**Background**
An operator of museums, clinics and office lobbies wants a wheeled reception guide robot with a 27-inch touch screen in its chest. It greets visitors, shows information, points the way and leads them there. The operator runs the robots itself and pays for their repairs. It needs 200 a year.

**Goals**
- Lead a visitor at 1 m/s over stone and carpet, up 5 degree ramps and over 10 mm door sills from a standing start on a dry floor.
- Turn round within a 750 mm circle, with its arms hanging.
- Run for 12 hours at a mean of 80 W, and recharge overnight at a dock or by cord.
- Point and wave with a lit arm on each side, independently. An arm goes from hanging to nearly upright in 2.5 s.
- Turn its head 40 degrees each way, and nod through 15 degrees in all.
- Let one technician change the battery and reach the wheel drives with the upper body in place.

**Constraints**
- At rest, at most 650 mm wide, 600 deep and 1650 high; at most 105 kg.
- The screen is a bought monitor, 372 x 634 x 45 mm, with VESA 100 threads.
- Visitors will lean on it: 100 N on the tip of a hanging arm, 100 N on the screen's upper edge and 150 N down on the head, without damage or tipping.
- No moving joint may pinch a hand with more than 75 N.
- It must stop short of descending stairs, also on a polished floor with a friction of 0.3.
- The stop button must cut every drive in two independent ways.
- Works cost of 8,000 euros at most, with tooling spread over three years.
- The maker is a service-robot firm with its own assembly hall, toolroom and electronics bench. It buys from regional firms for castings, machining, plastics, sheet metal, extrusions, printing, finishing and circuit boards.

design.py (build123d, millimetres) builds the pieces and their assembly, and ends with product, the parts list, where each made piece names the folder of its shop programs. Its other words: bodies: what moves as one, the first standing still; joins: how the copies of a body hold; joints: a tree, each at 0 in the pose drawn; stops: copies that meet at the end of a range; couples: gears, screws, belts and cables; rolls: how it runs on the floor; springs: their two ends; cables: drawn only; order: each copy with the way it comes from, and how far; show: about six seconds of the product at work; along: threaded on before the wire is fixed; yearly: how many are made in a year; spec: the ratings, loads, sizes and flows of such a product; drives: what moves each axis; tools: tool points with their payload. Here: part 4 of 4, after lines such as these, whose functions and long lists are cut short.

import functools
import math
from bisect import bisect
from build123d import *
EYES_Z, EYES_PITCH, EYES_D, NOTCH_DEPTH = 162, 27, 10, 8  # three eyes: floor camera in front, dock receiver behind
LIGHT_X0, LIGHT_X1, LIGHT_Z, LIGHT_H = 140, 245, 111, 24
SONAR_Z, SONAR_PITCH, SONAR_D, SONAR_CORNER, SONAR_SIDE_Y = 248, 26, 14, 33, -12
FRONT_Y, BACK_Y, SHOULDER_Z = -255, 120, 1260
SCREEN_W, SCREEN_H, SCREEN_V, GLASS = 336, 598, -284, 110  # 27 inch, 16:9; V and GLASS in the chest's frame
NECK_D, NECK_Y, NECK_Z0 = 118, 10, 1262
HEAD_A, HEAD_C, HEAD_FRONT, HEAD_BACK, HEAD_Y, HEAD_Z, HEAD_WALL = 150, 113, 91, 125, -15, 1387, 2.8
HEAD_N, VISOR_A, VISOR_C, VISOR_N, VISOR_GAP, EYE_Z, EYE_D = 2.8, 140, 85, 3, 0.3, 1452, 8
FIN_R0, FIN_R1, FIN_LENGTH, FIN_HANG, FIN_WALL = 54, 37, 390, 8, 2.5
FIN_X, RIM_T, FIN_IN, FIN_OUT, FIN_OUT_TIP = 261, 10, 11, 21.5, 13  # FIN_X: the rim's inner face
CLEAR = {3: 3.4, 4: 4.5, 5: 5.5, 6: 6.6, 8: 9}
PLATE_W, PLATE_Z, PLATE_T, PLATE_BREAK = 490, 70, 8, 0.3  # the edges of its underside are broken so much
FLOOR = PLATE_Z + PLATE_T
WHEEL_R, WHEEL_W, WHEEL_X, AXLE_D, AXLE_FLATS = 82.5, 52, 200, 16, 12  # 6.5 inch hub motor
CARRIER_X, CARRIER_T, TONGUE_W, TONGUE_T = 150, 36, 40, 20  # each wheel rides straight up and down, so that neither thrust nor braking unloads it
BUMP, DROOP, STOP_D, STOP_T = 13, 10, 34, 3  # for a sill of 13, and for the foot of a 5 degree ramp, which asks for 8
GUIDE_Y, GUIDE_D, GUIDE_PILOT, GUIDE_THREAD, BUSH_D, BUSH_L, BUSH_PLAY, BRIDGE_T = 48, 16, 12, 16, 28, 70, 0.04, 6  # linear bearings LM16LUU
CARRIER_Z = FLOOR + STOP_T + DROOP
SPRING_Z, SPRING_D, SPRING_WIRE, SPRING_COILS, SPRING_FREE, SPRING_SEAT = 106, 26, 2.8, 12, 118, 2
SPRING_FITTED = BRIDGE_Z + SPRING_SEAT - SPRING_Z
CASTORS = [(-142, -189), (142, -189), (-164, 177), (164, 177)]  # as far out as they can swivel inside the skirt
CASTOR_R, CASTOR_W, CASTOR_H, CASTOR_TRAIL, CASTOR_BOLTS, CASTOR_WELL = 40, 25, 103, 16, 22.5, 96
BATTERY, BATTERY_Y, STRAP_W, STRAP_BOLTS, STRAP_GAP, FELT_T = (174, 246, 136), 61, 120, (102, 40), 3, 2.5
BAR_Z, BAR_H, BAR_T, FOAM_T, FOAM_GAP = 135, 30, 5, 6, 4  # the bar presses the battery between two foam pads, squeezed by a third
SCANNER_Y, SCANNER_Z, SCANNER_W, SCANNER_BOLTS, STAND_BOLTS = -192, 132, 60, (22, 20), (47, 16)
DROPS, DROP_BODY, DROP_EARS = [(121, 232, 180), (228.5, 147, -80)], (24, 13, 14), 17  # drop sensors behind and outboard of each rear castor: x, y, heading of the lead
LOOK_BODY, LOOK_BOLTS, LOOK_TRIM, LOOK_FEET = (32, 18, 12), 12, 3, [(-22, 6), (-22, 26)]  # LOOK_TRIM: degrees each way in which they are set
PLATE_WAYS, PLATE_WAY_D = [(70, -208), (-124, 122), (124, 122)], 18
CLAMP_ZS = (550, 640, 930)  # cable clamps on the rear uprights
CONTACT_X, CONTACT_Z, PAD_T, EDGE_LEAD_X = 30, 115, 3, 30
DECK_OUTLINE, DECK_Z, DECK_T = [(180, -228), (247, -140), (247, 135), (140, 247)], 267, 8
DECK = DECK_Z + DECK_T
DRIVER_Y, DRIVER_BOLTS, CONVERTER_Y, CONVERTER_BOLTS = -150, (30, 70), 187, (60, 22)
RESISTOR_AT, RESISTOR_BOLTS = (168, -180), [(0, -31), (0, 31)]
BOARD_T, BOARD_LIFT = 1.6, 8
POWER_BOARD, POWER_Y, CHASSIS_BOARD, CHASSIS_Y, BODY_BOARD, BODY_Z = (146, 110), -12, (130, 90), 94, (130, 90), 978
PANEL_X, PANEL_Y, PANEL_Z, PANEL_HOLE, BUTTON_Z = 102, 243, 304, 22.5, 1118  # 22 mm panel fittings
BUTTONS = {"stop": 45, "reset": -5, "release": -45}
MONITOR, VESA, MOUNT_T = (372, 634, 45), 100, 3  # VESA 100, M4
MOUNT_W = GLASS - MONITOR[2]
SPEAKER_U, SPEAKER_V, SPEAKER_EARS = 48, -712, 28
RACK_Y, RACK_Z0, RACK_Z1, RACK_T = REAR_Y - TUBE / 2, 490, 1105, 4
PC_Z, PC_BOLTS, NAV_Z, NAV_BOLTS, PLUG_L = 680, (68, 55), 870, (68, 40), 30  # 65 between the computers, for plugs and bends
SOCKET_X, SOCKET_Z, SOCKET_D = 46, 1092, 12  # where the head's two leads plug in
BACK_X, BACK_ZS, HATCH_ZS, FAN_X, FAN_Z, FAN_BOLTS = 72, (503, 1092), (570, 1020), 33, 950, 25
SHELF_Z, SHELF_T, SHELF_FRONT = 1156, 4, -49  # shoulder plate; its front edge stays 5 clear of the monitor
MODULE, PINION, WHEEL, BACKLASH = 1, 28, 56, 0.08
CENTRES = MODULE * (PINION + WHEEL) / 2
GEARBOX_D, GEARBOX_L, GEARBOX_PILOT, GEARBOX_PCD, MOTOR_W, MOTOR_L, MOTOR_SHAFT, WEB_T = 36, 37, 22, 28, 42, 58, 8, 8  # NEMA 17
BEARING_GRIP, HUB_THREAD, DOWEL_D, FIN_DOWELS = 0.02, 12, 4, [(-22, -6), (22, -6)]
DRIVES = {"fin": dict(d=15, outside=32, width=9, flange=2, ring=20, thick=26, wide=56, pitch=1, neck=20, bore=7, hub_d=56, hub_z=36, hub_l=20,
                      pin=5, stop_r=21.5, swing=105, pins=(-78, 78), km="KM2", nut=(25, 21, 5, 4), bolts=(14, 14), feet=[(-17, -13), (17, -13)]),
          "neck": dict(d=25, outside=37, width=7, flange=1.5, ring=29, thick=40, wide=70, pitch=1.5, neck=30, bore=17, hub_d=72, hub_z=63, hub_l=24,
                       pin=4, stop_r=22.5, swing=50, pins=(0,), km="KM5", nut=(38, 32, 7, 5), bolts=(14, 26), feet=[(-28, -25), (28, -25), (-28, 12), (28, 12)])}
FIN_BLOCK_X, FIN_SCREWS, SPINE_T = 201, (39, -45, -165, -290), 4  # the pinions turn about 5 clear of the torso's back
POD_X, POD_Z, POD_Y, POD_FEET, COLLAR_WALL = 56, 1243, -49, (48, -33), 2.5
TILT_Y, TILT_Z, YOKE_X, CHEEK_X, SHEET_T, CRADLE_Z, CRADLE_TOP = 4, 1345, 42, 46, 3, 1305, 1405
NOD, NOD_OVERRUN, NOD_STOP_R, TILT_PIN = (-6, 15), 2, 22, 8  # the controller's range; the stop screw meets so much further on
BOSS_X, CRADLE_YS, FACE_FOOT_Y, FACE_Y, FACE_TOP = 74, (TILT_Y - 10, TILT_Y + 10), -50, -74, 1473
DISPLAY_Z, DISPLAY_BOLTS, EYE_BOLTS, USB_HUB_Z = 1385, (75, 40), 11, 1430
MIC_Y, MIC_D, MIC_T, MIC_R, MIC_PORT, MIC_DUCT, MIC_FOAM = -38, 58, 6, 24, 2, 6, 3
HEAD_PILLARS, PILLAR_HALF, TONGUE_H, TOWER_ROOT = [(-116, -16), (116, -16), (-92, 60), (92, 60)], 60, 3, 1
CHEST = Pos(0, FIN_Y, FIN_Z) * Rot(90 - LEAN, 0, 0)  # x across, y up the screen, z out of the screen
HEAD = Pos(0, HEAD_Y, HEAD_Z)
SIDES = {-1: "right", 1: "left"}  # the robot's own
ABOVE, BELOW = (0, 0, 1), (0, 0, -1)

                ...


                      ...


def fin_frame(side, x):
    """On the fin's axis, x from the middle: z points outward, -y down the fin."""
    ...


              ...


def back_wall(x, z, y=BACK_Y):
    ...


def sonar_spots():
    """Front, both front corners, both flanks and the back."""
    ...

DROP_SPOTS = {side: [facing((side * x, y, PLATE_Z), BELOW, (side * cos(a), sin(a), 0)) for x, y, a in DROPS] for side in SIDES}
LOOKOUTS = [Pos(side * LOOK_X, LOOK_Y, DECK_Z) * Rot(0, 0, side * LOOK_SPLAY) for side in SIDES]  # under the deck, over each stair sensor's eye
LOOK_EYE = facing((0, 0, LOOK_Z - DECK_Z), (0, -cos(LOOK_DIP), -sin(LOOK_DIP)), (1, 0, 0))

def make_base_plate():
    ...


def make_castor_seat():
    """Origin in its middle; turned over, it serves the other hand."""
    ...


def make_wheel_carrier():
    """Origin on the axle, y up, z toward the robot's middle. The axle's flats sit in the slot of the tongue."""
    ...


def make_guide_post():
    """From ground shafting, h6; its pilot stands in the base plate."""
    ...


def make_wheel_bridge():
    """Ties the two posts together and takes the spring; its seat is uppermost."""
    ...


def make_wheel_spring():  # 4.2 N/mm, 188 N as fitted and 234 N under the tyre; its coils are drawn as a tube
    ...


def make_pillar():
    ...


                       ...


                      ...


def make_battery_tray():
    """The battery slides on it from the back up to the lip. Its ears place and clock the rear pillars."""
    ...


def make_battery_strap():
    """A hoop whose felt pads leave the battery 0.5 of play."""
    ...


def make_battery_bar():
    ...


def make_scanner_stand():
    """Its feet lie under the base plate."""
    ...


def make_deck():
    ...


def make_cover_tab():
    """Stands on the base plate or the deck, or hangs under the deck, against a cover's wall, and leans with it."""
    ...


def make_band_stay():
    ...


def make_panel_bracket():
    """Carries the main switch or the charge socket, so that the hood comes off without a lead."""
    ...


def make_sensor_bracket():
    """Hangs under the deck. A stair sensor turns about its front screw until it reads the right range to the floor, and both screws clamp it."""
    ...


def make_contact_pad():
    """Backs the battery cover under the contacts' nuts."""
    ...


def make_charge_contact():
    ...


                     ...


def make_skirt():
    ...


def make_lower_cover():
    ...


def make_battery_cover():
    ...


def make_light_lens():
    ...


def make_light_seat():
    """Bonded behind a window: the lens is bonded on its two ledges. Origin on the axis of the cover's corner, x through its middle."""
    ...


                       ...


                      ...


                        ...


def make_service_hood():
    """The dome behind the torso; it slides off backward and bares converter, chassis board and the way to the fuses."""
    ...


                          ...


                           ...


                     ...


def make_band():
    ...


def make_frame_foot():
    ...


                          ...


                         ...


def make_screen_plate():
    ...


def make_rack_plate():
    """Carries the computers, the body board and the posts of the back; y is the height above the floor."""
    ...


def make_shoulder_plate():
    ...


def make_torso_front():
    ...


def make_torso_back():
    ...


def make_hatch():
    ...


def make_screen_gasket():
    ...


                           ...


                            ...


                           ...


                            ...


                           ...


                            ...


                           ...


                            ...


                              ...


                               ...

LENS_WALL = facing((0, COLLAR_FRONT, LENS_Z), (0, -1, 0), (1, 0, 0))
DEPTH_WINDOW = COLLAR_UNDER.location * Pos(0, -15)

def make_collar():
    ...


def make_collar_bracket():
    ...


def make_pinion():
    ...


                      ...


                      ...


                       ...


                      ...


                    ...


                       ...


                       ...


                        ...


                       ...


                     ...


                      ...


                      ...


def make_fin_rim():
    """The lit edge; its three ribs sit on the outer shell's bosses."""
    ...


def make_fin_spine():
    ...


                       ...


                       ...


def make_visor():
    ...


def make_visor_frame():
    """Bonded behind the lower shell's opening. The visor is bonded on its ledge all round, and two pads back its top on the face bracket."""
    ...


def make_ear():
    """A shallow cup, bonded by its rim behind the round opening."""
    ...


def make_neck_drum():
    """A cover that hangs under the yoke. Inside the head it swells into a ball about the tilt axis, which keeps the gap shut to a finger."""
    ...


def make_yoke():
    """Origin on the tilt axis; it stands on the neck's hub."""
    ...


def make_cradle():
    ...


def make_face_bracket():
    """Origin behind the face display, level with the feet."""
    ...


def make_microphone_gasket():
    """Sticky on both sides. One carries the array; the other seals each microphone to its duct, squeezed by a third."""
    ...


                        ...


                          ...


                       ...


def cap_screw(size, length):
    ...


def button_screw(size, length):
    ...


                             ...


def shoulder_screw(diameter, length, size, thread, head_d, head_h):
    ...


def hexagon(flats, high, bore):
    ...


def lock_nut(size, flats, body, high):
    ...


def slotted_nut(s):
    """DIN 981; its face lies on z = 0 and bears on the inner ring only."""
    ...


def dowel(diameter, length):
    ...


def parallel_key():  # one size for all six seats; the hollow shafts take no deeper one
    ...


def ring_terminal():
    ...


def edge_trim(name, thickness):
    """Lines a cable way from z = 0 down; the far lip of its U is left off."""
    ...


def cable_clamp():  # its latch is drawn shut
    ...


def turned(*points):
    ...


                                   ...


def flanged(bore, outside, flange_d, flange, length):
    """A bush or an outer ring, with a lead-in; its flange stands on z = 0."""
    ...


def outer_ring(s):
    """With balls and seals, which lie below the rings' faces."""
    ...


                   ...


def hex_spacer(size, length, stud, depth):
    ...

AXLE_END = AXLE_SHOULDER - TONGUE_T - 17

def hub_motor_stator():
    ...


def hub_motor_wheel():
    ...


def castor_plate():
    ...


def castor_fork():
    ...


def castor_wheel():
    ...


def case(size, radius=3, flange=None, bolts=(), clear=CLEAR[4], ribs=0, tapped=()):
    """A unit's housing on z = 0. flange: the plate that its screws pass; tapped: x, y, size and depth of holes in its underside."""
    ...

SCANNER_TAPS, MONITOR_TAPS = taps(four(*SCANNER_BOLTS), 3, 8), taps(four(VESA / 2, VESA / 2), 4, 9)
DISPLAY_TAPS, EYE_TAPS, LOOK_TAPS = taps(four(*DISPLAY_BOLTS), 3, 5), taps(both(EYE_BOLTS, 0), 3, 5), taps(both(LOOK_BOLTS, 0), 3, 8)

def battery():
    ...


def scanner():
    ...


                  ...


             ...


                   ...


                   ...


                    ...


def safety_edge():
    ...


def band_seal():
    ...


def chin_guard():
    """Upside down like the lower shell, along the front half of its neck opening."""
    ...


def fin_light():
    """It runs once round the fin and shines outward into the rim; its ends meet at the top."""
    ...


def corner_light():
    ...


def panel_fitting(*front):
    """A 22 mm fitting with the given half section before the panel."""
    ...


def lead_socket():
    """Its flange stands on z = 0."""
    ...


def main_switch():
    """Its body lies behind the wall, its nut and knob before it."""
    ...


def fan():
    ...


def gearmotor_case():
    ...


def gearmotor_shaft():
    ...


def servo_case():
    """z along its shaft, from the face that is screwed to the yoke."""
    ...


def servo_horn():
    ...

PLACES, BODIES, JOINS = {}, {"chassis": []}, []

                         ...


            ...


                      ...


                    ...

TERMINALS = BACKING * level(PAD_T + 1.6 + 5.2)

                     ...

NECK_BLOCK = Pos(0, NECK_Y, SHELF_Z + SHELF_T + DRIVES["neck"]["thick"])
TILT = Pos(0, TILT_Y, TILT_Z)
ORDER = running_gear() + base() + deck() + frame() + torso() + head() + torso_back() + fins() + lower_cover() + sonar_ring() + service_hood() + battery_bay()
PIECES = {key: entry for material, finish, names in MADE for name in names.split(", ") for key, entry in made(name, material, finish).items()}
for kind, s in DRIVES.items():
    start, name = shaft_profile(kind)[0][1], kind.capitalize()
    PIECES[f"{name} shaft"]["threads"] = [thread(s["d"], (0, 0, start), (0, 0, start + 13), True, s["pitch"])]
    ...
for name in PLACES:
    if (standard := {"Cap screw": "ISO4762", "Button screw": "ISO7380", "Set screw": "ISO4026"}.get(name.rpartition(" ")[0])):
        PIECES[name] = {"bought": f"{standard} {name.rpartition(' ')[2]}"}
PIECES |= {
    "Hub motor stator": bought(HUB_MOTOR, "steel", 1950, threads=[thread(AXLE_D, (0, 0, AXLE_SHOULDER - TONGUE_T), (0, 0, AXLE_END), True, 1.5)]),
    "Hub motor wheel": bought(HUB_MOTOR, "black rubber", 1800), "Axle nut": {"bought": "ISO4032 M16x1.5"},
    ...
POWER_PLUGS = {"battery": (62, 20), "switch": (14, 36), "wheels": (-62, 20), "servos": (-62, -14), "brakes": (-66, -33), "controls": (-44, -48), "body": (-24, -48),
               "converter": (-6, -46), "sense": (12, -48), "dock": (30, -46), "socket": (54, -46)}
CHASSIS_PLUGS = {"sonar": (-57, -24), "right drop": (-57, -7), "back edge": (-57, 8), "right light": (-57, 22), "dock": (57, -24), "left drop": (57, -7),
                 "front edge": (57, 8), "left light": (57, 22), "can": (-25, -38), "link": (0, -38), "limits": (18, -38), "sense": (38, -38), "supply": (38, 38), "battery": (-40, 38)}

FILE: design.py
BODY_PLUGS = {"left fin": (-27, 38), "neck": (-9, 38), "head": (9, 38), "right fin": (27, 38), "servos": (-44, 33), "left light": (-58, 8), "left fan": (-58, -6), "supply": (-58, -24),
              "right light": (58, 8), "right fan": (58, -6), "link": (20, -38)}
PLUG_Z = BOARD_LIFT + BOARD_T + 7


def cable(diameter, *points, finish="black rubber"):
    """Through points on the chassis, or (body, point) on what moves."""
    points = [(p[0], Vector(*p[1])) if isinstance(p[0], str) else ("chassis", Vector(*p)) for p in points]
    legs = [(b - a).normalized() for (_, a), (_, b) in zip(points, points[1:])]
    ways = [legs[0], *((a + b).normalized() for a, b in zip(legs, legs[1:])), legs[-1]]
    return {"d": diameter, "finish": finish, "through": [[body, xyz(p), xyz(w)] for (body, p), w in zip(points, ways)]}


def lead(place, x, y, z, length): return [point(place, x, y, z), point(place, x, y, z + length)]
def power(name, rise=10): return lead(Pos(0, POWER_Y, DECK), *POWER_PLUGS[name], PLUG_Z, rise)
def chassis(name): return lead(Pos(0, CHASSIS_Y, DECK), *CHASSIS_PLUGS[name], PLUG_Z, 4)
def body_board(name): return lead(back_wall(0, BODY_Z, RACK_Y), *BODY_PLUGS[name], PLUG_Z, 6)
def on(body, *points): return [(body, p) for p in points]
def sided(side, *points): return [(side * x, y, z) for x, y, z in points]


def down_to_base(side, lane):
    """From the chassis board through the deck, and down beside the battery."""
    return sided(side, (100, 102 + 6 * lane, 310), (140, 122 + 6 * lane, 292), (140, 126 + 6 * lane, 264), (119, 112 + 6 * lane, 238), (116, 96 + 6 * lane, 205 - 6 * lane))


def forward_in_base(side, lane): return sided(side, (124, 40, 172 - 6 * lane), (126, -60, 166 - 6 * lane))


def riser(side, lane, top, start=0):
    """Up behind a rear upright, through its clamps."""
    x, y = 86 + 6 * (lane % 4), 83 + 7 * (lane // 4)
    return sided(side, *[p for p in ((x - 30, y - 3, 380), (x - 2, y, 440), *[(x, y + 2, z) for z in (520, *CLAMP_ZS) if z < top - 20], (x, y + 2, top)) if p[2] >= start])


def pc_top(x, y): return [*lead(level(PC_Z + 75), x, y, 0, PLUG_L), (x + 2, 96, NAV_Z - 60)]
def pc_foot(x): return lead(level(PC_Z - 75), x, 72, 0, -PLUG_L)
def nav_foot(x, y): return [*lead(level(NAV_Z - 50), x, y, 0, -PLUG_L), (x - 12, y + 24, PC_Z + 92)]
def from_nav(lane): return [*nav_foot(-52 + 20 * (lane // 2), 60 + 14 * (lane % 2)), (-76 - 4 * lane, 94, PC_Z + 76), *riser(-1, lane, 720)[::-1]]


def to_front(lane):
    """From the navigation computer down the right side, to the front of the base."""
    x = 5 * lane
    return [*from_nav(1 + lane), (-70 - x, 20, 330), (-140, -20 + x, 312), (-174, -45 + x, 285), (-168, -50 + x, 256), (-122, -48 + x, 238), (-116, -58 + x, 200), (-100 - x, -100, 165)]


def over_rack(x, z=1055): return [(x, 78, z - 12), (x, 49, z)]
def driver(x, z=296): return [(x, DRIVER_Y + 72, z), (x, DRIVER_Y + 63, z)]
def button(use, dx=0, dz=0): return [(BUTTONS[use] + dx, y, BUTTON_Z + dz) for y in (81, BACK_Y - 30)]


def power_leads():
    orange, socket_z = "#d8641e rubber", FLOOR + BATTERY[2] - 20
    runs = [cable(8, (60, 194, socket_z), (60, 204, socket_z), (82, 224, 196), (108, 204, 202), (119, 176, 214), (120, 150, 238), (150, 128, 258), (160, 126, 290), (142, 95, 304),
                  (130, 40, 320), (95, 22, 342), *power("battery", 22)[::-1], finish=orange),
            *[cable(5, (PANEL_X + dx, PANEL_Y - 45, PANEL_Z), (PANEL_X + dx, PANEL_Y - 60, PANEL_Z), (82 + dx, 146, 314), (62 + dx, 100, 318), (36 + dx / 2, 55, 340),
                    *[(x + dx / 3, y, z) for x, y, z in power("switch", 22)[::-1]], finish=orange) for dx in (-10, 10)],
            cable(7, *power("wheels", 20), (-62, -20, 338), (-70, -60, 325), (-52, -73, 304), *driver(-30, 292), finish=orange),
            cable(5, *power("converter", 16), (-10, -30, 332), (-22, 50, 328), (-30, 105, 311), (-32, 140, 302), (-32, 153, 302), finish=orange),
            cable(4, *power("socket", 16), (30, -30, 340), (-45, 50, 334), (-75, 105, 313), (-96, 176, 305), (-PANEL_X, PANEL_Y - 44, PANEL_Z), (-PANEL_X, PANEL_Y - 30, PANEL_Z), finish=orange),
            cable(5, *power("servos", 20), (-30, -10, 352), *riser(1, 0, 965), (74, 88, 995), (52, 86, 1008), *body_board("servos")[::-1], finish=orange),
            cable(3, *power("body", 20), (-4, -20, 350), *riser(1, 2, 890), (80, 86, 920), (64, 82, 948), *body_board("supply")[::-1], finish=orange),
            cable(5, *power("controls", 20), (-10, -15, 356), *riser(1, 1, 1040), (60, 80, 1064), (45, 74, 1104), *button("stop")),
            cable(3, *driver(30)[::-1], (34, -62, 330), (30, -10, 362), *riser(1, 3, 1040), (64, 86, 1066), (52, 76, 1104), *button("stop", 6)),
            cable(3, *button("stop", -6)[::-1], (18, 77, BUTTON_Z), *button("reset")), cable(3, *button("stop", 0, 6)[::-1], (0, 77, BUTTON_Z + 16), *button("release")),
            cable(3, *driver(-14)[::-1], (-24, -70, 318), (-54, -52, 318), *power("brakes")[::-1]),
            cable(4, (48.5, DRIVER_Y - 10, 294), (60, DRIVER_Y - 10, 294), (140, -150, 296), (RESISTOR_AT[0], -140, 290), *lead(back_wall(RESISTOR_AT[0], DECK + 12, RESISTOR_AT[1]), 0, 0, 25, 8)[::-1]),
            cable(3, *power("sense"), (20, -30, 322), (34, 36, 320), *chassis("sense")[::-1]),
            cable(3, *chassis("limits"), (20, 40, 326), (22, -40, 326), (20, -68, 308), *driver(20)),
            cable(3, (47, 194, socket_z), (47, 204, socket_z), (34, 200, 220), (20, 184, 234), (-105, 162, 250), (-140, 150, 262), (-140, 146, 294), (-100, 140, 310), (-50, 134, 310), *chassis("battery")[::-1]),
            cable(3, (48, 153, 303), (48, 146, 303), (70, 130, 314), *down_to_base(1, 0), *forward_in_base(1, 0), (96, -112, 160), (30, -135, 155), (15, -150, 155), (15, SCANNER_Y + 30, 155)),
            cable(4, (38, 153, 303), (38, 147, 303), (38, 136, 304), *chassis("supply")[::-1]),
            cable(5, (20, 153, 302), (20, 142, 303), (20, 100, 314), (20, 76, 360), *pc_foot(20)[::-1]),
            cable(4, *from_nav(3), (-20, 100, 320), (0, 142, 303), (0, 153, 302)),
            cable(5, (10, 153, 302), (10, 142, 303), (10, 100, 314), (10, 50, 380), (15, -20, 560), *lead(CHEST, 20, -450, MOUNT_W, -25)[::-1])]
    for side, name in SIDES.items():
        axle = lambda dz: on(f"{name} carrier", *sided(side, *[(WHEEL_X + x, 0, WHEEL_R + dz) for x in (-20, AXLE_END + 6, AXLE_END - 2)], (116, 2 + dz, 102)))
        up = lambda dy: sided(side, (110, 14 + dy, 150), (116, dy - 10, 205), (128, dy - 24, 243), (165, dy - 30, 264), (176, dy - 40, 290), (150, dy - 80, 312))
        runs += [cable(6, *axle(1.3), *up(0), *sided(side, (90, -112, 300), (64, -120, 294), (48.5, -120, 294))),
                 cable(2.5, *axle(-3), *up(6), (side * 90 - 10, -62, 330), *[(x, y + 3 * side, z) for x, y, z in power("brakes")[::-1]]),
                 cable(3, *[point(TERMINALS, -side * CONTACT_X, y, 2.5) for y in (-18, -26)], (-45 + 15 * side, 236, 146), (-68 + 3 * side, 226, 160), (-68 + 3 * side, 206, 200), (-50, 186 + 3 * side, 232),
                       (70, 162, 250), (138, 160 + 3 * side, 260), (146, 150 + 3 * side, 295), (130, 90, 312), (124, 10, 314), (60, -42, 322),
                       *[(x + 2 * side, y, z) for x, y, z in power("dock")[::-1]], finish=orange)]
    return runs


def base_leads():
    edge, (front_way, *rear_ways) = (lambda turn: [point(edge_lead(turn), 0, 0, z) for z in (-12, 0.1)]), PLATE_WAYS
    runs = [cable(4, *chassis("can"), (-25, 40, 318), (-5, -40, 322), (10, -68, 308), *driver(10)),
            cable(4, *from_nav(0), (-10, 60, 330), *chassis("link")[::-1]),
            cable(3, *chassis("dock"), *down_to_base(1, 0)[:3], (112, 146, 246), (80, 178, 230), (76, 204, 214), (70, 234, 180), (52, 245, EYES_Z), (39, 245.7, EYES_Z)),
            cable(3, *chassis("front edge"), *down_to_base(1, 2), *forward_in_base(1, 2), (105, -160, 135), (*front_way, 92), (*front_way, 64), (44, -222, 34), *edge(180)),
            cable(3, *chassis("back edge"), *down_to_base(-1, 2), (-118, 114, 140), *[(rear_ways[0][0] + 3, rear_ways[0][1], z) for z in (92, 64)], (-86, 140, 44), (-36, 214, 32), *edge(0)),
            cable(4, *to_front(0), (-30, -135, 155), (-15, -150, 155), (-15, SCANNER_Y + 30, 155)),
            cable(4, *to_front(1), (-96, -165, 162), (-68, -224, EYES_Z), (-50, -238, EYES_Z), (-39, -238, EYES_Z))]
    for (side, name), (x, y) in zip(SIDES.items(), rear_ways):
        for spot, dy, round_castor in zip(DROP_SPOTS[side], (2, -2), ([(106, 134, 54), (84, 170, 58), (84, 218, 60)], [(146, 106, 56), (190, 106, 60), (224, 112, 60)])):
            runs.append(cable(3, *chassis(f"{name} drop"), *down_to_base(side, 1), (side * 122, 116 + dy, 140), *[(x + side, y + dy, z) for z in (92, 64)],
                              *sided(side, *round_castor), *[point(spot, DROP_BODY[0] / 2 + d, 0, 10) for d in (12, 0)]))
        runs.append(cable(3, *chassis(f"{name} light"), *down_to_base(side, 3), *forward_in_base(side, 3), *sided(side, (135, -150, 142), (156, -215, 120), (162, -236, LIGHT_Z), (163.5, -245.5, LIGHT_Z))))
    spots = sonar_spots()
    chain = [spots[k] for k in (4, 3, 2, 1, 0, 5)]
    runs.append(cable(3, *chassis("sonar"), *down_to_base(-1, 0)[:3], (-110, 190, 252), (-50, 228, SONAR_Z), *lead(chain[0], -12, 0, -15.9, -8)[::-1]))
    for a, b in zip(chain, chain[1:]):
        start, end = Vector(point(a, 12, 0, -24)), Vector(point(b, -12, 0, -24))
        middle = (start + end) / 2
        runs.append(cable(3, *lead(a, 12, 0, -15.9, -8), (middle.X * 0.93, middle.Y * 0.93, SONAR_Z), *lead(b, -12, 0, -15.9, -8)[::-1]))
    for side, spot, corner in zip(SIDES, LOOKOUTS, (spots[0], spots[2])):
        runs.append(cable(2.5, *lead(spot * LOOK_EYE, 0, 0, -LOOK_BODY[0], -8), point(spot, side * 18, 48, -14), point(spot, side * 40, 20, -18), *lead(corner, 0, 0, -15.9, -8)[::-1]))
    return runs


def body_leads():
    """The head's two leads have slim plugs (USB-C, M8), which pass the neck's bore of 17 one after the other."""
    socket = lambda side, z0, z1: lead(back_wall(side * SOCKET_X, SOCKET_Z, RACK_Y), 0, 0, z0, z1)
    up_left = lambda lane: [(72 + 4 * (lane - 4), 98, 850), *riser(1, lane, 1030, 900)]
    to_collar = lambda x: [(x * 0.8, 20, 1080), (x, 5, 1150), (x, 0, 1188), (x * 0.72, -28, 1219), (x * 0.45, -52, 1228)]
    up_neck = lambda side: [*socket(side, -14, -18), (side * 22, 6, 1100), (side * 3, NECK_Y, 1135), *on("neck", *[(side * 3, NECK_Y, z) for z in (1200, 1284, 1294)])]
    hub = lambda x, *points: cable(3, *on("head", (x, FACE_Y + 12, USB_HUB_Z), (x, FACE_Y + 22, USB_HUB_Z), *points))
    runs = [cable(4, *pc_top(12, 62)[:2], (14, 84, 806), (2, 104, 792), (-8, 94, 772), *nav_foot(-12, 74)[1::-1]),
            cable(6, *pc_foot(-10), (-10, 49, 548), (-12, 0, 570), (-18, -70, 665), *lead(CHEST, -20, -450, MOUNT_W, -25)[::-1]),
            cable(4, *pc_top(12, 78), (-10, 96, 900), (-20, 84, 932), *body_board("link")[::-1]),
            cable(4, *body_board("neck"), (6, 82, 1036), (0, 66, 1076), *lead(NECK_BLOCK, 0, CENTRES + 10, -WEB_T - GEARBOX_L - MOTOR_L, -8)[::-1]),
            cable(4, *nav_foot(-12, 60), (-60, 100, 790), (-90, 92, 850), *riser(-1, 4, 1030, 900), (-66, 78, 1058), (-40, 49, 1058), *to_collar(-58), *lead(DEPTH_WINDOW, -20, 0, -COLLAR_WALL - 17, -8)[::-1]),
            cable(3, *pc_top(32, 62), *up_left(4), (62, 84, 1050), (44, 49, 1058), *to_collar(62), (14, -95, 1243), *lead(LENS_WALL, 8, 2, -COLLAR_WALL - 9, -8)[::-1]),
            cable(4.5, *pc_top(32, 78), *up_left(5), (66, 98, 1060), (50, 90, 1086), *socket(1, 10, 18)[::-1]),
            cable(4, *body_board("head"), (-14, 84, 1034), (-38, 90, 1078), *socket(-1, 10, 18)[::-1]),
            cable(4, *up_neck(-1), *on("neck", (-8, TILT_Y, 1318), (-14, TILT_Y, 1340), (-4, TILT_Y, 1356), (5, TILT_Y, 1356))),
            cable(4.5, *up_neck(1), *on("head", (-12, -16, 1335), (-20, -36, 1385), (-20, -42, 1420), (-20, FACE_Y + 22, USB_HUB_Z), (-20, FACE_Y + 12, USB_HUB_Z))),
            hub(20, (20, -44, 1412), (20, -58, DISPLAY_Z), (20, FACE_Y, DISPLAY_Z)), hub(-6, (-3, -46, 1442), (0, -60, EYE_Z), (0, FACE_Y, EYE_Z)),
            hub(7, (3, MIC_Y - 2, 1440), (0, MIC_Y, 1460), (0, MIC_Y, FACE_TOP + MIC_FOAM))]
    for (side, name), row in zip(SIDES.items(), (62, 78)):
        fin, rim, motor = f"{name} fin", fin_frame(side, FIN_X), fin_block(side) * Pos(0, CENTRES, -WEB_T - GEARBOX_L - MOTOR_L)
        runs += [cable(3, *pc_foot(side * 40), (side * 38, 49, 548), (side * 36, -60, 500), (side * 48, -150, 500),
                       *[point(CHEST, side * 30, v, w) for v, w in ((-632, 45), (-642, 80), (-672, 96), (SPEAKER_V + 22, 96))]),
                 cable(2, *pc_top(52, row), (20 + side * 20, 96, 900), (side * 40, 92, 990), (side * 38, 108, 1025), (side * 35, 115.8, 1040), (side * 35, 116, 1047)),
                 cable(4, *body_board(fin), (side * 29, 82, 1028), *over_rack(side * 32), (side * 56, 16, 1072), *lead(motor, 0, 0, 0, -18)[::-1]),
                 cable(2.5, *body_board(f"{name} light"), (side * 48, 90, 1005), *over_rack(side * 24), *sided(side, (60, 10, 1080), (95, 12, 1112), (135, 6, 1122), (160, 5, 1122)),
                       *on(fin, point(rim, 0, 0, -60), point(rim, 0, 0, -SPINE_T))),
                 cable(2.5, *on(fin, *[point(rim, *p) for p in ((0, 0, 12), (0, 1, 17), (2, 12, 19), (8, 26, 11), (10, 36, 7), (10, 42.8, 7))])),
                 cable(2.5, *body_board(f"{name} fan"), *sided(side, (50, 88, 940), (36, 96, 908), (33, 108, 910), (33, 111, 916), (33, 111, FAN_Z - 30)))]
    return runs


CABLES = power_leads() + base_leads() + body_leads()


if __name__ == "__main__":
    assembly = Compound(children=[
        *copies("Base plate", make_base_plate()),  # Base plate
        *copies("Grommet", flanged(12, PLATE_WAY_D, 23, 2, PLATE_T + 3)),  # Grommet
        *copies("Castor spacer", sleeve(6.4, 16, 0, CASTOR_H - FLOOR)),  # Castor spacer
        *copies("Castor seat", make_castor_seat()),  # Castor seat
        *copies("Cap screw M6x40", cap_screw(6, 40)),  # Cap screw M6x40
        *copies("Castor plate", castor_plate()),  # Castor plate
        *copies("Castor fork", castor_fork()),  # Castor fork
        *copies("Castor wheel", castor_wheel()),  # Castor wheel
        *copies("Cap screw M6x10", cap_screw(6, 10)),  # Cap screw M6x10
        *copies("Wheel carrier", make_wheel_carrier()),  # Wheel carrier
        *copies("Wheel bridge", make_wheel_bridge()),  # Wheel bridge
        *copies("Guide post", make_guide_post()),  # Guide post
        *copies("Thick washer", sleeve(6.4, 17, 0, 3)),  # Thick washer
        *copies("Stop ring", sleeve(GUIDE_D + 0.5, STOP_D, 0, STOP_T)),  # Stop ring
        *copies("Linear bearing", sleeve(GUIDE_D + 0.04, BUSH_D, 0, BUSH_L)),  # Linear bearing
        *copies("Hub motor stator", hub_motor_stator()),  # Hub motor stator
        *copies("Hub motor wheel", hub_motor_wheel()),  # Hub motor wheel
        *copies("Axle nut", hexagon(24, 14.8, AXLE_D)),  # Axle nut
        *copies("Wheel spring", make_wheel_spring()),  # Wheel spring
        *copies("Pillar", make_pillar()),  # Pillar
        *copies("Cap screw M8x25", cap_screw(8, 25)),  # Cap screw M8x25
        *copies("Cover post", make_cover_post()),  # Cover post
        *copies("Cap screw M4x16", cap_screw(4, 16)),  # Cap screw M4x16
        *copies("Drop sensor", case(DROP_BODY, 2, (2 * DROP_EARS + 10, DROP_BODY[1]), both(DROP_EARS, 0), CLEAR[3])),  # Drop sensor
        *copies("Button screw M3x8", button_screw(3, 8)),  # Button screw M3x8
        *copies("Skirt", make_skirt()),  # Skirt
        *copies("Battery tray", make_battery_tray()),  # Battery tray
        *copies("Battery strap", make_battery_strap()),  # Battery strap
        *copies("Safety edge", safety_edge()),  # Safety edge
        *copies("Button screw M4x10", button_screw(4, 10)),  # Button screw M4x10
        *copies("Foam pad", case((100, BAR_H, FOAM_T))),  # Foam pad
        *copies("Felt pad", case((100, 30, FELT_T))),  # Felt pad
        *copies("Cap screw M6x12", cap_screw(6, 12)),  # Cap screw M6x12
        *copies("Lower cover", make_lower_cover()),  # Lower cover
        *copies("Floor camera", three_eyed()),  # Floor camera
        *copies("Light seat", make_light_seat()),  # Light seat
        *copies("Light lens", make_light_lens()),  # Light lens
        *copies("Corner light", corner_light()),  # Corner light
        *copies("Sonar ring", make_sonar_ring()),  # Sonar ring
        *copies("Sonar", sonar()),  # Sonar
        *copies("Ring back", make_ring_back()),  # Ring back
        *copies("Sensor bracket", make_sensor_bracket()),  # Sensor bracket
        *copies("Stair sensor", case(LOOK_BODY, 2, tapped=LOOK_TAPS)),  # Stair sensor
        *copies("Button screw M4x16", button_screw(4, 16)),  # Button screw M4x16
        *copies("Scanner stand", make_scanner_stand()),  # Scanner stand
        *copies("Scanner", scanner()),  # Scanner
        *copies("Button screw M4x8", button_screw(4, 8)),  # Button screw M4x8
        *copies("Deck", make_deck()),  # Deck
        *copies("Cap screw M8x20", cap_screw(8, 20)),  # Cap screw M8x20
        *copies("Side trim", edge_trim("side", DECK_T)),  # Side trim
        *copies("Rear trim", edge_trim("rear", DECK_T)),  # Rear trim
        *copies("Wheel driver", case((97, 126, 31), 3, (97, 150), four(*DRIVER_BOLTS), ribs=8)),  # Wheel driver
        *copies("Converter", case((106, 68, 32), 3, (132, 60), four(*CONVERTER_BOLTS), ribs=9)),  # Converter
        *copies("Brake resistor", case((16, 50, 16), 2, (16, 72), RESISTOR_BOLTS)),  # Brake resistor
        *copies("Board spacer", hex_spacer(3, BOARD_LIFT, 5, 6)),  # Board spacer
        *copies("Power board", make_power_board()),  # Power board
        *copies("Button screw M3x6", button_screw(3, 6)),  # Button screw M3x6
        *copies("Chassis board", make_chassis_board()),  # Chassis board
        *copies("Cover tab", make_cover_tab()),  # Cover tab
        *copies("Band stay", make_band_stay()),  # Band stay
        *copies("Band", make_band()),  # Band
        *copies("Band seal", band_seal()),  # Band seal
        *copies("Upper cover", make_upper_cover()),  # Upper cover
        *copies("Hood lap right", make_hood_lap_right()),  # Hood lap right
        *copies("Hood lap left", make_hood_lap_left()),  # Hood lap left
        *copies("Hood tape right", hood_tape(-1)),  # Hood tape right
        *copies("Hood tape left", hood_tape(1)),  # Hood tape left
        *copies("Service hood", make_service_hood()),  # Service hood
        *copies("Panel bracket", make_panel_bracket()),  # Panel bracket
        *copies("Charge socket", panel_fitting((14.5, 2), (10, 3), (10, 7), (8, 7), (8, 0), (0, 0))),  # Charge socket
        *copies("Panel nut", hexagon(26, 4, 22)),  # Panel nut
        *copies("Main switch", main_switch()),  # Main switch
        *copies("Screen plate", make_screen_plate()),  # Screen plate
        *copies("Rack plate", make_rack_plate()),  # Rack plate
        *copies("Shoulder plate", make_shoulder_plate()),  # Shoulder plate
        *copies("Front upright", make_front_upright()),  # Front upright
        *copies("Frame foot", make_frame_foot()),  # Frame foot
        *copies("Rear upright", make_rear_upright()),  # Rear upright
        *copies("Back post", make_back_post()),  # Back post
        *copies("Button screw M4x12", button_screw(4, 12)),  # Button screw M4x12
        *copies("Rack trim", edge_trim("rack", RACK_T)),  # Rack trim
        *copies("Shoulder trim", edge_trim("shoulder", SHELF_T)),  # Shoulder trim
        *copies("USB socket", lead_socket()),  # USB socket
        *copies("Servo socket", lead_socket()),  # Servo socket
        *copies("Socket nut", hexagon(15, 3, SOCKET_D)),  # Socket nut
        *copies("Cable clamp", cable_clamp()),  # Cable clamp
        *copies("Speaker", case((84, 44, 52), 4, (24, 2 * SPEAKER_EARS + 10), [(0, -SPEAKER_EARS), (0, SPEAKER_EARS)], CLEAR[3])),  # Speaker
        *copies("Cap screw M8x16", cap_screw(8, 16)),  # Cap screw M8x16
        *copies("Fin block", make_fin_block()),  # Fin block
        *copies("Fin wheel", make_fin_wheel()),  # Fin wheel
        *copies("Fin stop pin", dowel(DRIVES["fin"]["pin"], 14)),  # Fin stop pin
        *copies("Dowel", dowel(DOWEL_D, 12)),  # Dowel
        *copies("Gearmotor case", gearmotor_case()),  # Gearmotor case
        *copies("Gearmotor shaft", gearmotor_shaft()),  # Gearmotor shaft
        *copies("Button screw M3x12", button_screw(3, 12)),  # Button screw M3x12
        *copies("Fin bearing outer", outer_ring(DRIVES["fin"])),  # Fin bearing outer
        *copies("Fin bearing inner", inner_ring(DRIVES["fin"])),  # Fin bearing inner
        *copies("Fin spacer", make_fin_spacer()),  # Fin spacer
        *copies("Pinion", make_pinion()),  # Pinion
        *copies("Set screw M5x8", set_screw(5, 8)),  # Set screw M5x8
        *copies("Fin shaft", make_fin_shaft()),  # Fin shaft
        *copies("Key", parallel_key()),  # Key
        *copies("Fin nut", slotted_nut(DRIVES["fin"])),  # Fin nut
        *copies("Cap screw M5x12", cap_screw(5, 12)),  # Cap screw M5x12
        *copies("Neck block", make_neck_block()),  # Neck block
        *copies("Neck wheel", make_neck_wheel()),  # Neck wheel
        *copies("Neck stop pin", dowel(DRIVES["neck"]["pin"], 14)),  # Neck stop pin
        *copies("Neck bearing outer", outer_ring(DRIVES["neck"])),  # Neck bearing outer
        *copies("Neck bearing inner", inner_ring(DRIVES["neck"])),  # Neck bearing inner
        *copies("Neck spacer", make_neck_spacer()),  # Neck spacer
        *copies("Neck shaft", make_neck_shaft()),  # Neck shaft
        *copies("Neck nut", slotted_nut(DRIVES["neck"])),  # Neck nut
        *copies("Collar bracket", make_collar_bracket()),  # Collar bracket
        *copies("Touchscreen", case(MONITOR, 8, tapped=MONITOR_TAPS)),  # Touchscreen
        *copies("Cap screw M4x10", cap_screw(4, 10)),  # Cap screw M4x10
        *copies("Screen gasket", make_screen_gasket()),  # Screen gasket
        *copies("Screen computer", case((124, 150, 42), 4, (150, 130), four(*PC_BOLTS), ribs=10)),  # Screen computer
        *copies("Navigation computer", case((124, 100, 36), 4, (150, 96), four(*NAV_BOLTS), ribs=10)),  # Navigation computer
        *copies("Body board", make_body_board()),  # Body board
        *copies("Torso front", make_torso_front()),  # Torso front
        *copies("Upper lug right", make_upper_lug_right()),  # Upper lug right
        *copies("Insert M4", sleeve(4, 5, -8, 0)),  # Insert M4
        *copies("Upper lug left", make_upper_lug_left()),  # Upper lug left
        *copies("Lower lug right", make_lower_lug_right()),  # Lower lug right
        *copies("Lower lug left", make_lower_lug_left()),  # Lower lug left
        *copies("Lower lap right", make_lower_lap_right()),  # Lower lap right
        *copies("Lower lap left", make_lower_lap_left()),  # Lower lap left
        *copies("Upper lap right", make_upper_lap_right()),  # Upper lap right
        *copies("Upper lap left", make_upper_lap_left()),  # Upper lap left
        *copies("Shoulder lap right", make_shoulder_lap_right()),  # Shoulder lap right
        *copies("Shoulder lap left", make_shoulder_lap_left()),  # Shoulder lap left
        *copies("Wide washer", sleeve(4.3, 12, 0, 1.6)),  # Wide washer
        *copies("Collar", make_collar()),  # Collar
        *copies("Face lenses", face_lenses()),  # Face lenses
        *copies("Depth camera", depth_camera()),  # Depth camera
        *copies("Torso back", make_torso_back()),  # Torso back
        *copies("Stop button", panel_fitting((14.5, 8), (9, 9), (9, 14), (20, 14), (20, 20), (15, 25), (0, 27))),  # Stop button
        *copies("Push button", panel_fitting((14.5, 8), (11.5, 9), (11, 8), (0, 8))),  # Push button
        *copies("Aerial", case((44, 16, 1.5))),  # Aerial
        *copies("Hatch", make_hatch()),  # Hatch
        *copies("Fan", fan()),  # Fan
        *copies("Button screw M4x25", button_screw(4, 25)),  # Button screw M4x25
        *copies("Lock nut M4", lock_nut(4, 7, 3.2, 5)),  # Lock nut M4
        *copies("Fin spine", make_fin_spine()),  # Fin spine
        *copies("Fin outer", make_fin_outer()),  # Fin outer
        *copies("Fin hub", make_fin_hub()),  # Fin hub
        *copies("Fin socket", turned((0, -SPINE_T), (4, -SPINE_T), (4, 0), (5.5, 0), (5.5, 12), (0, 12))),  # Fin socket
        *copies("Fin light", fin_light()),  # Fin light
        *copies("Fin inner", make_fin_inner()),  # Fin inner
        *copies("Fin rim", make_fin_rim()),  # Fin rim
        *copies("Insert M3", sleeve(3, 4, -6, 0)),  # Insert M3
        *copies("Set screw M5x16", set_screw(5, 16)),  # Set screw M5x16
        *copies("Cradle", make_cradle()),  # Cradle
        *copies("Head lower", make_head_lower()),  # Head lower
        *copies("Chin guard", chin_guard()),  # Chin guard
        *copies("Head upper", make_head_upper()),  # Head upper
        *copies("Neck hub", make_neck_hub()),  # Neck hub
        *copies("Neck drum", make_neck_drum()),  # Neck drum
        *copies("Yoke", make_yoke()),  # Yoke
        *copies("Servo case", servo_case()),  # Servo case
        *copies("Servo horn", servo_horn()),  # Servo horn
        *copies("Tilt bush", flanged(TILT_PIN + 0.03, TILT_PIN + 2, 15, 1, 4)),  # Tilt bush
        *copies("Tilt screw", shoulder_screw(TILT_PIN, 10, 6, 11, 13, 5.5)),  # Tilt screw
        *copies("Ear", make_ear()),  # Ear
        *copies("Face bracket", make_face_bracket()),  # Face bracket
        *copies("Face display", case((184, 116, 9), tapped=DISPLAY_TAPS)),  # Face display
        *copies("Face camera", face_camera()),  # Face camera
        *copies("USB hub", case((56, 20, 10))),  # USB hub
        *copies("Microphone gasket", make_microphone_gasket()),  # Microphone gasket
        *copies("Microphone array", case((MIC_D, MIC_D, MIC_T), MIC_D / 2 - 1)),  # Microphone array
        *copies("Visor frame", make_visor_frame()),  # Visor frame
        *copies("Visor", make_visor()),  # Visor
        *copies("Head pillar", hex_spacer(4, 2 * PILLAR_HALF, 7, 10)),  # Head pillar
        *copies("Battery bar", make_battery_bar()),  # Battery bar
        *copies("Battery cover", make_battery_cover()),  # Battery cover
        *copies("Battery", battery()),  # Battery
        *copies("Cap screw M6x16", cap_screw(6, 16)),  # Cap screw M6x16
        *copies("Dock eyes", three_eyed()),  # Dock eyes
        *copies("Contact pad", make_contact_pad()),  # Contact pad
        *copies("Charge contact", make_charge_contact()),  # Charge contact
        *copies("Washer M6", sleeve(6.4, 12, 0, 1.6)),  # Washer M6
        *copies("Nut M6", hexagon(10, 5.2, 6)),  # Nut M6
        *copies("Ring terminal", ring_terminal()),  # Ring terminal
    ])


def hinge(name, on, at, axis, span=None, **more):
    return {"name": name, "type": "hinge", "on": on, "moves": name, "at": list(at), "axis": list(axis), **({"range": span} if span else {}), **more}


ACROSS, FORWARD = (1, 0, 0), (-1, 0, 0)  # axes: about FORWARD a fin rises in front and the face lifts
GEARED = {"right fin": (1, fin_block(-1), "Fin wheel-1"), "left fin": (2, fin_block(1), "Fin wheel-2"), "neck": (3, NECK_BLOCK, "Neck wheel-1")}
product = {
    "name": "Reception guide robot with chest screen",
    "yearly": 200,

    "pieces": PIECES,
    "bodies": BODIES,
    "joins": JOINS,
    "joints": [
        *[{**hinge(f"{name} carrier", "chassis", (side * CARRIER_X, 0, CARRIER_Z + BUSH_L / 2), ABOVE, [-DROOP, BUMP]), "type": "slide"} for side, name in SIDES.items()],
        *[hinge(f"{name} wheel", f"{name} carrier", (side * WHEEL_X, 0, WHEEL_R), ACROSS) for side, name in SIDES.items()],
        *[hinge(f"castor fork {k}", "chassis", (x, y, CASTOR_H - 12), ABOVE) for k, (x, y) in enumerate(CASTORS, 1)],
        *[hinge(f"castor wheel {k}", f"castor fork {k}", (x, y + CASTOR_TRAIL, CASTOR_R), ACROSS) for k, (x, y) in enumerate(CASTORS, 1)],
        # Fins, neck and head have the controller's ranges; the stop pins meet 5 degrees further on, the head's stop screw 2.
        *[hinge(f"{name} fin", "chassis", point(fin_block(side), 0, 0, -13), FORWARD, [-30, 170]) for side, name in SIDES.items()],
        hinge("neck", "chassis", point(NECK_BLOCK, 0, 0, -20), ABOVE, [-45, 45]),
        hinge("head", "neck", TILT.position, FORWARD, list(NOD)),
        *[hinge(f"{name} pinion", "chassis", point(block, 0, CENTRES, -WEB_T), ABOVE if name == "neck" else FORWARD) for name, (_, block, _) in GEARED.items()],
    ],
    "couples": [{"follows": f"{name} pinion", "drive": name, "ratio": -WHEEL / PINION, "between": [f"Pinion-{k}", wheel]} for name, (k, _, wheel) in GEARED.items()],
    "stops": [{"joint": f"{name} carrier", "at": at, "between": [f"Wheel carrier-{k}", f"Stop ring-{4 * k - 2 * (at < 0)}"]}
              for k, name in enumerate(SIDES.values(), 1) for at in (-DROOP, BUMP)],
    "springs": [{"copy": f"Wheel spring-{k}", "from": [f"{name} carrier", [side * CARRIER_X, 0, SPRING_Z]], "to": ["chassis", [side * CARRIER_X, 0, SPRING_Z + SPRING_FITTED]]}
                for k, (side, name) in enumerate(SIDES.items(), 1)],
    "drives": [
        # Without power the brakes hold 170 N, twice what a 5 degree ramp asks; the release button frees them for pushing.
        *[{"joint": f"{name} wheel", "by": [f"Hub motor stator-{k}", f"Hub motor wheel-{k}"], "rated": 6, "peak": 12, "speed": 834, "brake": True} for k, name in enumerate(SIDES.values(), 1)],
        # Each gearmotor limits its torque to the peak and stops when it lags: a hand turns a fin back at 16 N on its tip, and the encoder keeps the angle.
        *[{"joint": name, "by": [f"Gearmotor case-{k}", f"Gearmotor shaft-{k}"], "rated": rated, "peak": peak, "speed": speed, "brake": False}
          for (name, (k, _, _)), (rated, peak, speed) in zip(GEARED.items(), ((4, 5.5, 90), (4, 5.5, 90), (2, 4, 60)))],
        {"joint": "head", "by": ["Servo case-1", "Servo horn-1"], "rated": 1, "peak": 1.5, "speed": 60, "brake": False},
    ],
    "tools": [{"on": f"Fin rim-{k}", "at": point(fin_frame(side, FIN_X), 0, FIN_R0 - FIN_LENGTH, RIM_T / 2), "payload_kg": 0} for k, side in enumerate(SIDES, 1)],  # the fins only point
    "rolls": {"along": [0, -1, 0], "wheels": [["right wheel", "Hub motor wheel-1"], ["left wheel", "Hub motor wheel-2"], *[[f"castor wheel {k}", f"Castor wheel-{k}"] for k in range(1, 5)]]},
    "cables": CABLES,
    "order": ORDER,
    "show": [{"light": True, "seconds": 0.3}, {"move": {"roll": 350}, "seconds": 1.2}, {"move": {"head": 14, "right fin": 150}, "seconds": 1.7},
             {"move": {"head": -5, "right fin": 115}, "seconds": 0.5}, {"move": {"head": 0, "right fin": 0, "neck": 40, "left fin": 100}, "seconds": 1.4},
             {"move": {"roll": 700, "neck": 0, "left fin": 0}, "seconds": 1.3}],
    "spec": {"size": [585, 530, 1500], "grams": 90000, "volts": 25.6, "watts": 80, "run_hours": 12, "mates": [["Screen plate-1", "VESA 100"]],
             # a visitor's hand: on a fin's tip, on the screen and on the head
             "loads": [{"on": "Fin rim-2", "newtons": 100, "way": [1, 0, 0], "at": point(fin_frame(1, FIN_X), 0, FIN_SCREWS[-1], RIM_T / 2)},
                       {"on": "Touchscreen-1", "newtons": 100, "way": way(CHEST, 0, 0, -1), "at": point(CHEST, 0, SCREEN_V + SCREEN_H / 2, GLASS)},
                       {"on": "Head upper-1", "newtons": 150, "way": [0, 0, -1], "at": point(HEAD, 0, 0, HEAD_C)}]},
}
